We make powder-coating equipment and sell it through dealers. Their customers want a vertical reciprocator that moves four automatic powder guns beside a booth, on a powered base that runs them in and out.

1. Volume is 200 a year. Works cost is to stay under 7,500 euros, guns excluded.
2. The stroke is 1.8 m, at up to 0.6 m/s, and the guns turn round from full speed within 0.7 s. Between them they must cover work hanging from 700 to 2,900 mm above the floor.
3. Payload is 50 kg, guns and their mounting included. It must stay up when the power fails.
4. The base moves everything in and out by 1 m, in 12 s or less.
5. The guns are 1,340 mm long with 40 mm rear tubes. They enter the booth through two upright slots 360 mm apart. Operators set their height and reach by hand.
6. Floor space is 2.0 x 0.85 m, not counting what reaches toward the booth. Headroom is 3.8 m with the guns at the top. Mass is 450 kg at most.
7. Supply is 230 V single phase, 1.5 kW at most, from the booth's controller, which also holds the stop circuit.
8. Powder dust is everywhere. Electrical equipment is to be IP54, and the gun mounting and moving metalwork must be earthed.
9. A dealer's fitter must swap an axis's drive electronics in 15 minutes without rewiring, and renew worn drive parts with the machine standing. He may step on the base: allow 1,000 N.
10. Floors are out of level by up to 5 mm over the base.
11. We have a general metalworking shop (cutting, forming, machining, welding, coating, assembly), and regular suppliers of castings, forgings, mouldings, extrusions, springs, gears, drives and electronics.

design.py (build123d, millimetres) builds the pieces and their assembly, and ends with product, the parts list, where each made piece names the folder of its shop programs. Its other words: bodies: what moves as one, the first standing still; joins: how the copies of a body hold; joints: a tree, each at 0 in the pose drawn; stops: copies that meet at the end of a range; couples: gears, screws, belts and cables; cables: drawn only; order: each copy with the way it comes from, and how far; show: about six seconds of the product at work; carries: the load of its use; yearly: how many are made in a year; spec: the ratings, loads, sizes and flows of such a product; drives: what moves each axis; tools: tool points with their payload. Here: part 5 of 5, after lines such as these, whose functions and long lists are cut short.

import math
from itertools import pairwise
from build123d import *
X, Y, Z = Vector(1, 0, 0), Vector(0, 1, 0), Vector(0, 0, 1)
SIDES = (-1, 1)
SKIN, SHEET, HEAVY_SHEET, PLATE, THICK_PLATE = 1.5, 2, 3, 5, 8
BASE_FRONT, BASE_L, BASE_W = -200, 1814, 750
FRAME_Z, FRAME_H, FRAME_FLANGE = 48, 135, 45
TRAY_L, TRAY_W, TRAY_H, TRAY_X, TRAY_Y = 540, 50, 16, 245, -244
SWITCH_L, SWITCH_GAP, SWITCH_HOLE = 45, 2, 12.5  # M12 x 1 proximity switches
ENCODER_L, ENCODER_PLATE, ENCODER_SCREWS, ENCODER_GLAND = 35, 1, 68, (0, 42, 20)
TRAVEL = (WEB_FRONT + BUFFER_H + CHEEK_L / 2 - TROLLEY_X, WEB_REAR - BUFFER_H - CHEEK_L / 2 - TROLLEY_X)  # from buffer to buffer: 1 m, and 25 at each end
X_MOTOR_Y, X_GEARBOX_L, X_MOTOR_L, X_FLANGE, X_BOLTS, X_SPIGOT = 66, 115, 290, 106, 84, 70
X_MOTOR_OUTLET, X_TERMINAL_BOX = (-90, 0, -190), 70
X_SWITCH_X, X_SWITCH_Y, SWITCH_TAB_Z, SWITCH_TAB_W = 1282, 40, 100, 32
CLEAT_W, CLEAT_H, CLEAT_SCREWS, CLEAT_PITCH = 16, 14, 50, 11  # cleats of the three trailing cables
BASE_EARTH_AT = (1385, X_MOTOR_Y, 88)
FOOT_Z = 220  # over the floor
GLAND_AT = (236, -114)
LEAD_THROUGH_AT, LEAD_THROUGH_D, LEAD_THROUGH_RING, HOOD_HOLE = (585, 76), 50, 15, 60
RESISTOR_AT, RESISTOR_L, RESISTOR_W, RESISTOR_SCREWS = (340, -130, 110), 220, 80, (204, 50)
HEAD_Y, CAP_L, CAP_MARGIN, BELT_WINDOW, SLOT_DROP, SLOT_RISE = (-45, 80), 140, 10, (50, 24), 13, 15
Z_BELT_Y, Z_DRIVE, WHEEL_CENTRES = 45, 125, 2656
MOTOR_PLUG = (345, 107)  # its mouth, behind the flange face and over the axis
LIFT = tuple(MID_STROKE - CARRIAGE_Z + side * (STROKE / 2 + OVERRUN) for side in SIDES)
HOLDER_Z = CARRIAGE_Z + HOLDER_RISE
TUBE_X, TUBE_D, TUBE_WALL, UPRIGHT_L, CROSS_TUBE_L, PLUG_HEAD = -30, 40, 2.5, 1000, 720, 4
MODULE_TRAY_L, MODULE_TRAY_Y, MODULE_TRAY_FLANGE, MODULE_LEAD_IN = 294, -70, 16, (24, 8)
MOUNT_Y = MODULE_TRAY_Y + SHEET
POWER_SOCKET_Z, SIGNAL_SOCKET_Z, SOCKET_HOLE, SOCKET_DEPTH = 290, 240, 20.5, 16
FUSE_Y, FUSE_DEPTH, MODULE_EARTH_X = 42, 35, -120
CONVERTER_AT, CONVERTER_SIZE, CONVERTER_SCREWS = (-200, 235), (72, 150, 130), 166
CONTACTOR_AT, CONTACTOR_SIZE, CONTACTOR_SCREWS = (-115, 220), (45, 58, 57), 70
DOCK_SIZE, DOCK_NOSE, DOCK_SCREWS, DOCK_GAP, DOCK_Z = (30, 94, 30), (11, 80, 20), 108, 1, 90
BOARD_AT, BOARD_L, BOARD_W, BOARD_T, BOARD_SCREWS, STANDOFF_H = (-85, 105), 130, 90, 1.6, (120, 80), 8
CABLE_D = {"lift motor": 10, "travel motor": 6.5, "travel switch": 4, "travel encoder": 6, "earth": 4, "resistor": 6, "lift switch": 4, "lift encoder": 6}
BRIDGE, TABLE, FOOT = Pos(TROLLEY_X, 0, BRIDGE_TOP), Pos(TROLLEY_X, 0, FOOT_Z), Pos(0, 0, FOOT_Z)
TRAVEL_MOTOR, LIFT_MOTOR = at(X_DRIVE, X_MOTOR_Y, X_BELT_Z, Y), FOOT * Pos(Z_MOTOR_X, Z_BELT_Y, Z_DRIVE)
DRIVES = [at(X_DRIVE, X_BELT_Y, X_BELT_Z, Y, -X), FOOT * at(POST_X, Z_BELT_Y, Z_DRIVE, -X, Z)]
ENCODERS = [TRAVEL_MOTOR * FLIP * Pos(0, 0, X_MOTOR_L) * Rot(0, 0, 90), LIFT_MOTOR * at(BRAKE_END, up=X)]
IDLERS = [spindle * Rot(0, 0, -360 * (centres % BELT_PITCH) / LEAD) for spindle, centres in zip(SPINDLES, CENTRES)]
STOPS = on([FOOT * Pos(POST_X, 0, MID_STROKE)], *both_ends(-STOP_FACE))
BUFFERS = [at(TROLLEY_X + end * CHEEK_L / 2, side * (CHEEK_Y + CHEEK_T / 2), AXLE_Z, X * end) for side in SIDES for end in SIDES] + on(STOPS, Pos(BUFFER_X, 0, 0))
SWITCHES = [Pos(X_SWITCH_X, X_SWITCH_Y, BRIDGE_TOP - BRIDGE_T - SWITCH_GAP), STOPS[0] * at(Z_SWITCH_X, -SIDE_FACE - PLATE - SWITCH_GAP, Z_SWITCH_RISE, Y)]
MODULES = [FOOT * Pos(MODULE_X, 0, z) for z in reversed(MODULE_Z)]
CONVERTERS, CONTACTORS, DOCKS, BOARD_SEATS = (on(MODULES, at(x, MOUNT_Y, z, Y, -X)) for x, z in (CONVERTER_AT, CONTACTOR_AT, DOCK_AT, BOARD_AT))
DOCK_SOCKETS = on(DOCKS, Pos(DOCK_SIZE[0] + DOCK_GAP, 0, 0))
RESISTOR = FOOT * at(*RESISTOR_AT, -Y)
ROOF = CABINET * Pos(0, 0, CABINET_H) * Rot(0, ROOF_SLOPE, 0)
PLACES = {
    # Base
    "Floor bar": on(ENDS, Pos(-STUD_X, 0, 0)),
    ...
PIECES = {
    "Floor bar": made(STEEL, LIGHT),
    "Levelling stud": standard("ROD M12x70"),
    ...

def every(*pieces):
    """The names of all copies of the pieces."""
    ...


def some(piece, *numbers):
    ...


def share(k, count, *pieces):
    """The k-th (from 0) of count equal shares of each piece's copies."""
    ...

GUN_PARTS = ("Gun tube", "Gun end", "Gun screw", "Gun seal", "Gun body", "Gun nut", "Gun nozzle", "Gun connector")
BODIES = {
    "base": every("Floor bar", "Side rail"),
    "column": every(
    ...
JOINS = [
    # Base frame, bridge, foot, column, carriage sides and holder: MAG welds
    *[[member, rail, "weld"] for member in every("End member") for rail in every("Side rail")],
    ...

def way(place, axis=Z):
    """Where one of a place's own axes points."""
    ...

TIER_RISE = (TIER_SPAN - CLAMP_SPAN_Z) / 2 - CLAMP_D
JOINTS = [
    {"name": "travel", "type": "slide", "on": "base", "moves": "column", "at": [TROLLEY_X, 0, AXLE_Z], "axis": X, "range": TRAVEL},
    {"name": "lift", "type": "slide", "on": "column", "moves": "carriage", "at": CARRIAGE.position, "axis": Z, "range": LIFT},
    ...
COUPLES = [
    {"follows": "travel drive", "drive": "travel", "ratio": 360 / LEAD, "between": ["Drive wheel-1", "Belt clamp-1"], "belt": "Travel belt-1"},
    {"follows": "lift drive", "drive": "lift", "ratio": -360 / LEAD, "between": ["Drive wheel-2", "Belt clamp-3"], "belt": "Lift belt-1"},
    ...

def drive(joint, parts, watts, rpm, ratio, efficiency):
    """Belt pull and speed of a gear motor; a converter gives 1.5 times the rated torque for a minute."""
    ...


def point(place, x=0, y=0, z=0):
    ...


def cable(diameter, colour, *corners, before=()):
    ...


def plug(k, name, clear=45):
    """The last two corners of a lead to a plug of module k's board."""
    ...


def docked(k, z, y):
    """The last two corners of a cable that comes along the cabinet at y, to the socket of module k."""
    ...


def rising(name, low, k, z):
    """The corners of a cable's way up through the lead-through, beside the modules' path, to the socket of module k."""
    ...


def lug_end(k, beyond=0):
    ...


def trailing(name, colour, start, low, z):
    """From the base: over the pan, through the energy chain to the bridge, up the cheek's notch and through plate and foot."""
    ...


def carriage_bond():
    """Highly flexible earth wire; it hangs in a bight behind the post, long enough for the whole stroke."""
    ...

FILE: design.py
def module_leads(k, *plugs):
    """Module k's own wiring; the named plugs of its board lead to the docking plug."""
    module, converter, dock, side = MODULES[k], CONVERTERS[k], DOCKS[k], -CONVERTER_SIZE[0] / 2
    inside, fuse, control = HEAVY_SHEET - SOCKET_DEPTH, HEAVY_SHEET - FUSE_DEPTH, plug(k, "control", -MODULE_TRAY_Y - STANDOFF_H)
    terminal, lug = CONVERTER_AT[0] - side, lug_end(3 + k) - module.position
    output, back = point(converter, 0, -CONVERTER_SIZE[1] / 2, DOCK_SIZE[2] / 2), point(dock, -DOCK_SIZE[0] / 2, 20, DOCK_SIZE[2] / 2)

    def mains(x, y, z=POWER_SOCKET_Z):
        return point(module, x, y, z)

    leads = [
        cable(3, "brown", mains(inside, 6), mains(fuse - 25, 6), mains(fuse - 25, FUSE_Y - 3), mains(fuse, FUSE_Y - 3)),
        cable(3, "green-yellow", mains(inside, -6), mains(fuse - 25, -6), mains(fuse - 25, lug.Y), mains(lug.X, lug.Y)),
        cable(7, "grey", point(module, inside, 0, SIGNAL_SOCKET_Z), (control[0].X, 0, module.position.Z + SIGNAL_SOCKET_Z), *control),
        cable(5, "grey", point(converter, side, -55, 51), point(converter, side - 25, -55, 51), *plug(k, "converter")),
        cable(7, "orange", output, (output.X, output.Y, back.Z), back),
    ]
    for n, name in enumerate(plugs):
        top, end = plug(k, name, 45 + 8 * n), point(dock, 0, 20 * n - 30, DOCK_SIZE[2])
        leads.append(cable(4, "black", *top[::-1], (end.X, top[0].Y, end.Z), end))
    for colour, start, y, pole in (("brown", fuse, FUSE_Y + 3, 8), ("blue", inside, 0, -8)):
        if "heat" in plugs:
            x, face, (low, high) = CONTACTOR_AT[0] + pole, MOUNT_Y + CONTACTOR_SIZE[2], (CONTACTOR_AT[1] + 20 * end for end in SIDES)
            leads += [cable(3, colour, mains(start, y), mains(x, y), mains(x, y, high), mains(x, face, high)),
                      cable(3, colour, mains(x, face, low), mains(x, y, low), mains(terminal, y, low))]
        else:
            leads.append(cable(3, colour, mains(start, y), mains(terminal, y)))
    return leads


COIL_LEAD = plug(1, "contactor", 30)
ENCODER_OUTLET, RESISTOR_OUTLET = point(ENCODERS[1], *ENCODER_GLAND), point(RESISTOR, RESISTOR_L / 2 - 17, 0, 12)

# Supplies, from the controller's cabinet through the two sockets of each module; all of the machine's own cables end at the docking sockets:
#   230 V 1~ -> 10 A fuse -> contactor -> lift converter (6 A, 9 A peak) -> dock -> 4 x 1.5 + 4 x 0.5 mm2 -> ten-pole plug -> lift motor (3.3 A, 5 A peak)
#   230 V 1~ -> 10 A fuse -> travel converter (2.4 A) -> dock -> 4 x 0.75 mm2 chain cable -> travel motor (0.8 A, 1.2 A peak)
#   lift converter's chopper -> dock -> braking resistor (3.9 A peak)
#   24 V 0.5 A -> board J1, fuse F1 -> encoder (J3, 0.1 A), home switch (J4, 0.02 A), heat chain (J6) and by it the contactor's coil (J7, 0.13 A)
#   24 V 1.5 A stop line -> J1, fuse F2 -> force-guided relays K1 and K2 in series -> lift brake (J5, 1 A, two cores of the motor cable)
# Set point, forward, reverse and both safe-torque-off lines go from J2 to the converter. Encoder, home switch, ready and the relays' read-back return by J1.
# The heat chain is the resistor's thermal switch and the lift motor's thermostat in series, on two cores of each one's cable. When it opens, the contactor
# cuts the mains, the brake closes and ready goes. The travel module has a link in J6.
# No two plugs of a board are alike: of the two-pole ones, J5 is a JST VH, J6 an XH and J7 a PH.
# The stop button and fence doors act on the controller's safety relay (IEC 60204-1, stop category 1): the converters ramp down, the stop line is cut
# after 0.35 s, and the safe-torque-off lines, which feed the coils of K1 and K2, after 0.5 s. A 33 V suppressor lets the brake close within 0.04 s.
# Earth comes from each mains inlet to its module's stud, and by the tray to the converter and the dock's leading pin. From there wires lead to the motors,
# to the studs of cabinet and foot, and from the travel motor to the stud of the base. A hanging wire earths the carriage and the gun holder.
CABLES = [
    *module_leads(0, "encoder", "switch"),
    *module_leads(1, "encoder", "switch", "heat", "brake"),
    cable(4, "black", *COIL_LEAD[::-1], (COIL_LEAD[0].X, COIL_LEAD[0].Y, point(CONTACTORS[1], y=-CONTACTOR_SIZE[1] / 2).Z)),
    cable(CABLE_D["lift motor"], "orange", point(LIFT_MOTOR, MOTOR_PLUG[0], LEAD_THROUGH_AT[1] - Z_BELT_Y, MOTOR_PLUG[1]),
          *rising("lift motor", Z_DRIVE + MOTOR_PLUG[1], 1, 32)),
    cable(CABLE_D["lift encoder"], "green", ENCODER_OUTLET, (ENCODER_OUTLET.X, Z_BELT_Y, FOOT_Z + 305), *rising("lift encoder", 305, 1, 16)),
    cable(CABLE_D["lift switch"], "black", point(SWITCHES[1], z=-SWITCH_L), (*GLAND_AT, SWITCHES[1].position.Z), point(FOOT, *GLAND_AT, 200),
          point(FOOT, 420, GLAND_AT[1], 200), point(FOOT, 420, GLAND_AT[1], 320), *rising("lift switch", 320, 1, 3)),
    cable(CABLE_D["resistor"], "white", RESISTOR_OUTLET, RESISTOR_OUTLET + X * 40, RESISTOR_OUTLET + X * 40 + Z * (300 - RESISTOR_AT[2]), *rising("resistor", 300, 1, -10)),
    cable(CABLE_D["earth"], "green-yellow", lug_end(0), lug_end(0, 24), (BASE_EARTH_AT[0], X_MOTOR_Y + X_MOTOR_OUTLET[2] + X_TERMINAL_BOX / 2, lug_end(0, 24).Z)),
    cable(CABLE_D["earth"], "green-yellow", lug_end(1), lug_end(1, 30), lug_end(1, 30) + X * 200, point(FOOT, lug_end(1).X + 200, 120, 295), *rising("earth", 295, 1, -23)),
    cable(CABLE_D["earth"], "green-yellow", lug_end(2), (DOCK_SOCKETS[1].position.X, 0, lug_end(2).Z), *docked(1, -36, 0)),
    carriage_bond(),
    trailing("travel motor", "orange", [point(TRAVEL_MOTOR, *X_MOTOR_OUTLET) - X * out for out in (0, 40)], 280, 25),
    trailing("travel encoder", "green", [point(ENCODERS[0], *ENCODER_GLAND) - X * out for out in (0, 80)], 290, -25),
    trailing("travel switch", "black", [point(SWITCHES[0], z=-SWITCH_L), *[(X_SWITCH_X, y, FRAME_Z + CLEAT_H / 2) for y in (X_SWITCH_Y, TRAY_Y + CLEAT_PITCH)]], 270, 0),
]


def put(copies, *moves):
    """One step; the moves lead from the place outward."""
    step = {"put": [copies] if isinstance(copies, str) else copies}
    if len(moves) == 1:
        return step | {"from": moves[0].normalized(), "travel": moves[0].length}
    return step | ({"path": moves} if moves else {})


def axis_of(copy):
    piece, _, number = copy.rpartition("-")
    return way(PLACES[piece][int(number) - 1])


def fit(copies, travel=30):
    """Steps that bring copies in along their own axes."""
    axes = {}
    for copy in copies:
        axes.setdefault(tuple(axis_of(copy)), []).append(copy)
    return [put(alike, Vector(axis) * travel) for axis, alike in axes.items()]


def group(name, *steps):
    return {"group": name, "steps": list(steps)}


def bearings(kind, k):
    return [put([f"{kind} bearing inner-{n}", f"{kind} bearing outer-{n}"], axis_of(f"{kind} bearing outer-{n}") * 30) for n in (2 * k + 1, 2 * k + 2)]


def encoder(k):
    return [*fit([f"Encoder-{k + 1}"]), *fit(share(k, 2, "Encoder screw"), 50)]


def drive_wheel(k, travel):
    return [group(f"drive wheel {k + 1}", put(f"Drive wheel-{k + 1}"), *fit(share(k, 2, "Drive flange")), *fit(share(k, 2, "Drive flange screw"))),
            put(f"@drive wheel {k + 1}", way(DRIVES[k]) * travel), *fit([f"Clamping set-{k + 1}"], travel)]


def idler(k):
    axis = way(IDLERS[k])
    return group(f"idler {k + 1}", put(f"Idler wheel-{k + 1}"), put(f"Spacer ring-{k + 1}", axis * 40), *bearings("Idler", k), *fit(share(k, 2, "Bore circlip")),
                 put(f"Idler spindle-{k + 1}", axis * 100), *[step for piece in ("Spindle circlip", "Idler flange", "Flange screw", "Eye bolt") for step in fit(share(k, 2, piece), 60)])


def travel_wheel(k):
    return group(f"wheel {k + 1}", put(f"Travel wheel-{k + 1}"), *bearings("Wheel", k), *fit([f"Wheel pin-{k + 1}"], -60), *fit([f"Wheel circlip-{k + 1}"]))


def trolley_side(k):
    outward = Y * SIDES[k]
    return [travel_wheel(2 * k), travel_wheel(2 * k + 1),
            group(f"trolley side {k + 1}", put(f"Trolley cheek-{k + 1}"), *[put(f"@wheel {2 * k + n}", outward * 60) for n in (1, 2)],
                  *fit(share(k, 2, "Wheel pin washer")), *fit(share(k, 2, "Wheel pin nut")), *[buffer(2 * k + n) for n in (0, 1)])]


def buffer(k):
    return put(share(k, 6, "Buffer stud", "Buffer"), way(BUFFERS[k]) * 30)


def roller(k):
    sleeves = share(k % 4, 4, "Long sleeve" if k < 4 else "Short sleeve")
    return group(f"roller {k + 1}", put(f"Roller-{k + 1}"), *bearings("Roller", k), *fit(sleeves))


def carriage_side(k, lugs, *extras):
    outward, rollers = Y * SIDES[k], (5 + 2 * k, 6 + 2 * k)
    return group(f"carriage side {k + 1}", put(f"Carriage side-{k + 1}"), put(lugs, outward * 80), put(share(k, 2, "Adjuster tab", "Weld nut"), outward * -80),
                 *[put(f"@roller {n}", outward * 80) for n in rollers], *fit(share(k, 2, "Short axle bolt"), 110), *fit(some("Axle nut", *rollers), 14), *extras)


def tensioner(k, *moves):
    return [put(share(k, 2, "Tensioning screw"), *moves), *fit(share(k, 2, "Locking plate"), 20), *fit(share(k, 2, "Locking screw"), 20)]


def belt(k, copy):
    return [*fit(share(k, 2, "Belt clamp"), 80), {"put": [copy], "in_place": "threaded"}, *fit(share(k, 2, "Belt cover"), 60), *fit(share(k, 2, "Belt screw"), 60)]


def stop(k, *extras):
    return [group(f"stop {k + 1}", put(f"Stop plate-{k + 1}"), buffer(4 + k), *extras),
            put(f"@stop {k + 1}", way(STOPS[k]) * 40, Y * -100, X * -300), put(f"Counter profile-{k + 1}", Y * 300), *fit(share(k, 2, "Stop bolt"), 190)]


def cleat(k):
    return [*fit([f"Cable cleat-{k + 1}"]), *fit(share(k, 3, "Cleat screw"))]


def holder_clamp(k):
    """Both halves go on loosely, before the tube."""
    return [put(f"Clamp half-{k + 17}", X * -30), put(f"Clamp half-{k + 21}", X * -30), *fit(share(k, 4, "Holder clamp screw"), 80)]


def earthing(k):
    return [step for copy in (f"Earth nut-{2 * k + 1}", f"Earth lug-{k + 1}", f"Earth nut-{2 * k + 2}") for step in fit([copy], 40)]


def module(k, converter, *extras):
    return [group(f"module {k + 1}", put(f"Module tray-{k + 1}"), *fit(share(k, 2, "Standoff"), -20), *fit(share(k, 2, "Tray nut") + [f"Earth stud-{k + 4}"]),
                  put(f"Module panel-{k + 1}", X * 30), *earthing(k + 3),
                  *[step for piece in ("Handle", "Handle screw", "Power socket", "Signal socket", "Socket nut", "Fuse holder", "Fuse holder nut", "Docking plug", "Interface board", "Board screw")
                    for step in fit(share(k, 2, piece), 40)],
                  put(converter, Y * 200), *fit(share(k, 2, "Tray screw")), *extras),
            put(f"@module {k + 1}", X * 320)]


def crossing(k, saddle_side):
    """The cap of cross clamp k on its upright or gun (0), or on its cross tube (1)."""
    cap = 2 * k + saddle_side
    return [*fit([f"Clamp half-{cap + 1}"], -40), *fit(share(cap, 16, "Pinch screw"), 50)]


ORDER = [
    # Base
    put(every("Floor bar")), *fit(every("Levelling stud")), *fit(share(0, 3, "Levelling nut"), 70), *fit(share(1, 3, "Levelling nut"), 50),
    group("pan", put("Base pan-1"), *fit(every("Pan nut", "Cable tray"))),
    group("front ledge", put("Deck ledge-1"), put(every("Joist hanger"), Z * -30)),
    group("bearer", put("Bearer sole-1"), put("Joist bearer-1", Z * 30), put("Switch tab-1", X * -30)),
    *trolley_side(0), *trolley_side(1),
    group("base frame", put("End member-1"), put(every("Idler cheek"), X * 100), put("Idler bridge-1", Z * 120),
          put("Side rail-1", Y * -60), put("End member-2", Y * 60), put("Motor bracket-1", X * -100), put("Earth stud-1", Y * -30), put("@bearer", X * -100),
          put("@front ledge", X * 100), put("Deck ledge-2", Z * 60), put("Side rail-2", Y * 60), put("@pan", Z * -60),
          put("@trolley side 2", Y * -40, Z * 250), put("Guide bar-1", X * BASE_L), *fit(every("Guide bar screw"))),
    put("@base frame", Z * 60), *[put(share(k, 6, "Levelling nut"), Z * 25, X * end * 80) for k, end in zip((4, 5), SIDES)], *earthing(0), *cleat(0),
    group("travel drive", put(every("Travel gearbox", "Travel motor", "Travel shaft")), *encoder(0)),
    put("@travel drive", Y * -58, Z * 200), *fit(every("Travel motor screw")), *drive_wheel(0, 50),
    put("Home switch-1", Z * 100), put("Switch nut-1", Z * 100), put("Switch nut-2", Z * -32, X * -60, Z * 200),
    idler(0), put("@idler 1", X * 45, Z * 200), *tensioner(0, X * -58, Z * 47, X * 35, Z * 100),
    # Trolley
    put("@trolley side 1", Y * 40, Z * 250),
    group("bridge", put("Trolley bridge-1"), *fit(every("Carrier lug", "Chain seat")), *cleat(1)), put("@bridge", Z * 150), *fit(every("Bridge screw")),
    put("Belt carrier-1", X * 400), *fit(every("Carrier screw")), *belt(0, "Travel belt-1"),
    {"put": every("Energy chain", "Chain bracket"), "in_place": "threaded"}, *fit(every("Chain screw")),
    put(every("Deck joist"), Z * 60), *fit(every("Joist screw"), 60),
    # Foot and column
    group("rear skin", put("Rear skin-1"), *fit(every("Skin nut") + ["Earth stud-6"], 10)),
    group("column frame", put("Foot floor-1"), put(every("Motor bulkhead", "Bearing bulkhead", "Resistor holder", "Foot nut"), Z * 30), put("Earth stud-2", X * 30),
          put("Foot roof-1", Z * 30), put("Left foot side-1", Y * -80), put("Right foot side-1", Y * 80), put("Guide post-1", Z * 30), put("Post cap-1", Z * 30),
          put(every("Head cheek"), Z * 30), put("Head plate-1", Z * 30), *fit(every("Panel lug"), -150), put("@rear skin", X * 500), put("Hood wall-1", X * 500),
          put("Motor hood-1", Z * 150)),
    group("upright", put("Travelling plate-1"), *cleat(2), *fit(every("Foot dowel")), put("@column frame", Z * 30), *fit(every("Foot washer")), *fit(every("Foot bolt"), 40)),
    put("@upright", Z * 40), *fit(every("Plate screw"), 40),
    put("Gland-1", Z * 30), *earthing(1), *earthing(5), put("Braking resistor-1", Y * -150), *fit(every("Resistor screw")),
    group("lift drive", put(every("Lift gearbox", "Lift shaft", "Lift motor", "Lift brake")), *encoder(1), *drive_wheel(1, 110)),
    put("@lift drive", X * 700), *fit(every("Lift motor screw")),
    put(every("Bearing housing", "Bearing collar"), X * -150), *fit(every("Bearing washer")), *fit(every("Bearing bolt"), 40),
    put("Collar screw-1", Y * 15, X * -150),
    group("lift switch", put("Switch holder-1"), put("Home switch-2", Y * -50), *fit(some("Switch nut", 3, 4))),
    *stop(0, put("@lift switch", X * 60), *fit(every("Switch holder screw"))), *stop(1),
    # Carriage
    *[roller(k) for k in range(8)],
    carriage_side(0, every("Adjustable lug"), *fit(share(1, 2, "Grub screw")), *fit(share(1, 2, "Grub nut")), *fit(every("Switch lever")), *fit(every("Lever screw")),
                  *fit(some("Grub screw", 1, 2)), *fit(some("Grub nut", 1, 2)), put(every("Buffer bar"), Y * 30), *fit(share(0, 2, "Buffer bar screw")),
                  *fit(every("Long axle bolt"), 120), *[put(f"@roller {n}", Y * 120) for n in (1, 2, 3, 4)]),
    carriage_side(1, every("Fixed lug", "Belt holder") + ["Earth stud-7"], *fit(some("Grub screw", 3, 4)), *fit(some("Grub nut", 3, 4)), *earthing(6)),
    put("@carriage side 1", Y * -250), put("@carriage side 2", Y * 250), *fit(share(0, 2, "Axle nut")), *fit(share(1, 2, "Buffer bar screw")),
    # Head and belt
    put("Top plate-1", Z * 30), put("Guide plate-1", Z * 30), *fit(every("Guide screw", "Lifting eye"), 40), put("Eye nut-1", Z * -25, X * -20, Y * -200),
    idler(1), put("@idler 2", Z * -SLOT_DROP, Y * 250), *tensioner(1, Z * 60), *belt(1, "Lift belt-1"),
    # Cabinet
    group("cabinet frame", put("Cabinet frame-1"), *fit(every("Module standoff"), -10)),
    group("cabinet roof", put("Cabinet roof-1"), *fit(every("Hatch standoff"), -10)),
    group("cabinet", put("Left cabinet side-1"), *fit(every("Dock standoff"), -10), put(every("Cabinet floor", "Module shelf"), Y * 60), put("Earth stud-3", Z * 20),
          put("@cabinet frame", Y * 60), put(every("Module runner"), X * 300),
          put("Right cabinet side-1", Y * 60), put("@cabinet roof", way(ROOF) * 30), *fit(every("Module gasket", "Hatch gasket")), put("Lead through-1", Z * -30), *earthing(2),
          put(every("Docking socket"), X * 350), *fit(every("Dock screw"))),
    put("@cabinet", Z * 20, X * 500), *fit(every("Cabinet screw")), *module(1, "Lift converter-1", put("Contactor-1", Y * 200), *fit(every("Contactor screw"))),
    *module(0, "Travel converter-1"), *fit(every("Module screw")),
    *fit(every("Roof hatch")), *fit(every("Hatch screw")),
    # Skins, and the holder, which is built up with its tubes on the bench
    group("front panel", put("Front panel-1"), put("Panel stiffener-3", X * 40)), put("@front panel", X * -60), *fit(every("Front panel screw")),
    group("holder", put("Holder plate-1"), put(every("Holder wing"), X * 30), put(every("Clamp bar"), X * -30), *[step for k in range(4) for step in holder_clamp(k)],
          put(every("Upright tube"), Z * UPRIGHT_L), *[step for k in (0, 1, 4, 5) for step in (put(f"Cross clamp-{k + 1}", X * -40), *crossing(k, 0), *crossing(k, 1))],
          put(every("Cross tube"), Y * CROSS_TUBE_L), *[step for k in (2, 3, 6, 7) for step in (put(f"Cross clamp-{k + 1}", Z * -40), *crossing(k, 1))], *fit(every("Tube plug"))),
    put("@holder", X * -80), *fit(every("Holder screw")),
    *[step for k, side in ((1, 1), (2, -1)) for step in (group(f"side panel {k}", put(f"Side panel-{k}"), put([f"Slot seal-{k}", f"Panel stiffener-{k}"], Y * -side * 30)),
                                                         put(f"@side panel {k}", X * 1, Y * side * 150))],
    *fit(every("Side panel screw")), *fit(every("Side cover", "Front cover", "Rear cover")), *fit(every("Cover screw")),
    # The deck slides in under the standing column, and out again for work on belt, drive or cables
    put("Deck-1", X * BASE_L), *fit(every("Deck screw")), put(every("End cover"), Z * 150), *fit(every("End cover screw")),
    # Guns
    *[step for gun, k in enumerate((2, 3, 6, 7)) for step in (put(share(gun, 4, *GUN_PARTS), Z * -40, X * -400), *crossing(k, 0))],
]

product = {
    "name": "Vertical reciprocator for four powder guns, on a powered in-out base",
    "yearly": 200,
    "pieces": {name: entry if "bought" in entry else {"folder": name.lower().replace(" ", "_")} | entry for name, entry in PIECES.items()},
    "bodies": BODIES,
    "joins": JOINS,
    "joints": JOINTS,
    "couples": COUPLES,
    "stops": [
        {"joint": "travel", "at": TRAVEL[0], "between": ["Buffer-1", "End member-1"]},
        {"joint": "travel", "at": TRAVEL[1], "between": ["Buffer-2", "End member-2"]},
        {"joint": "lift", "at": LIFT[0], "between": ["Buffer bar-1", "Buffer-5"]},
        {"joint": "lift", "at": LIFT[1], "between": ["Buffer bar-2", "Buffer-6"]},
        {"joint": "tier height", "at": TIER_RISE, "between": ["Clamp half-1", "Clamp half-17"]},
    ],
    "drives": [
        drive("travel", ["Travel gearbox-1", "Travel shaft-1"], 120, 1350, 64, 0.85),
        drive("lift", ["Lift gearbox-1", "Lift shaft-1"], 750, 1400, 12, 0.96) | {"brake": True},
    ],
    "tools": [{"on": "Holder plate-1", "at": [TUBE_X, 0, FOOT_Z + HOLDER_Z], "payload_kg": 50}],
    "carries": [{"on": ["Deck-1"], "newtons": 1000}],  # a fitter at the cabinet
    "cables": CABLES,
    "order": ORDER,
    "show": [
        {"move": {"travel": 330, "lift": 1125}, "seconds": 3},
        {"move": {"travel": 60, "lift": -635}, "seconds": 3.3},
        {"move": {"travel": -180, "lift": 500}, "seconds": 2.4},
        {"move": {"travel": 0, "lift": 0}, "seconds": 1.6},
    ],
    # IP54 holds for cabinet, motors, sensors and braking resistor; foot, column and base are vented. Controller, fence, hoses and gun leads belong to the booth.
    "spec": {"grams": 359000, "volts": 230, "watts": 1500, "ip": 54},
}
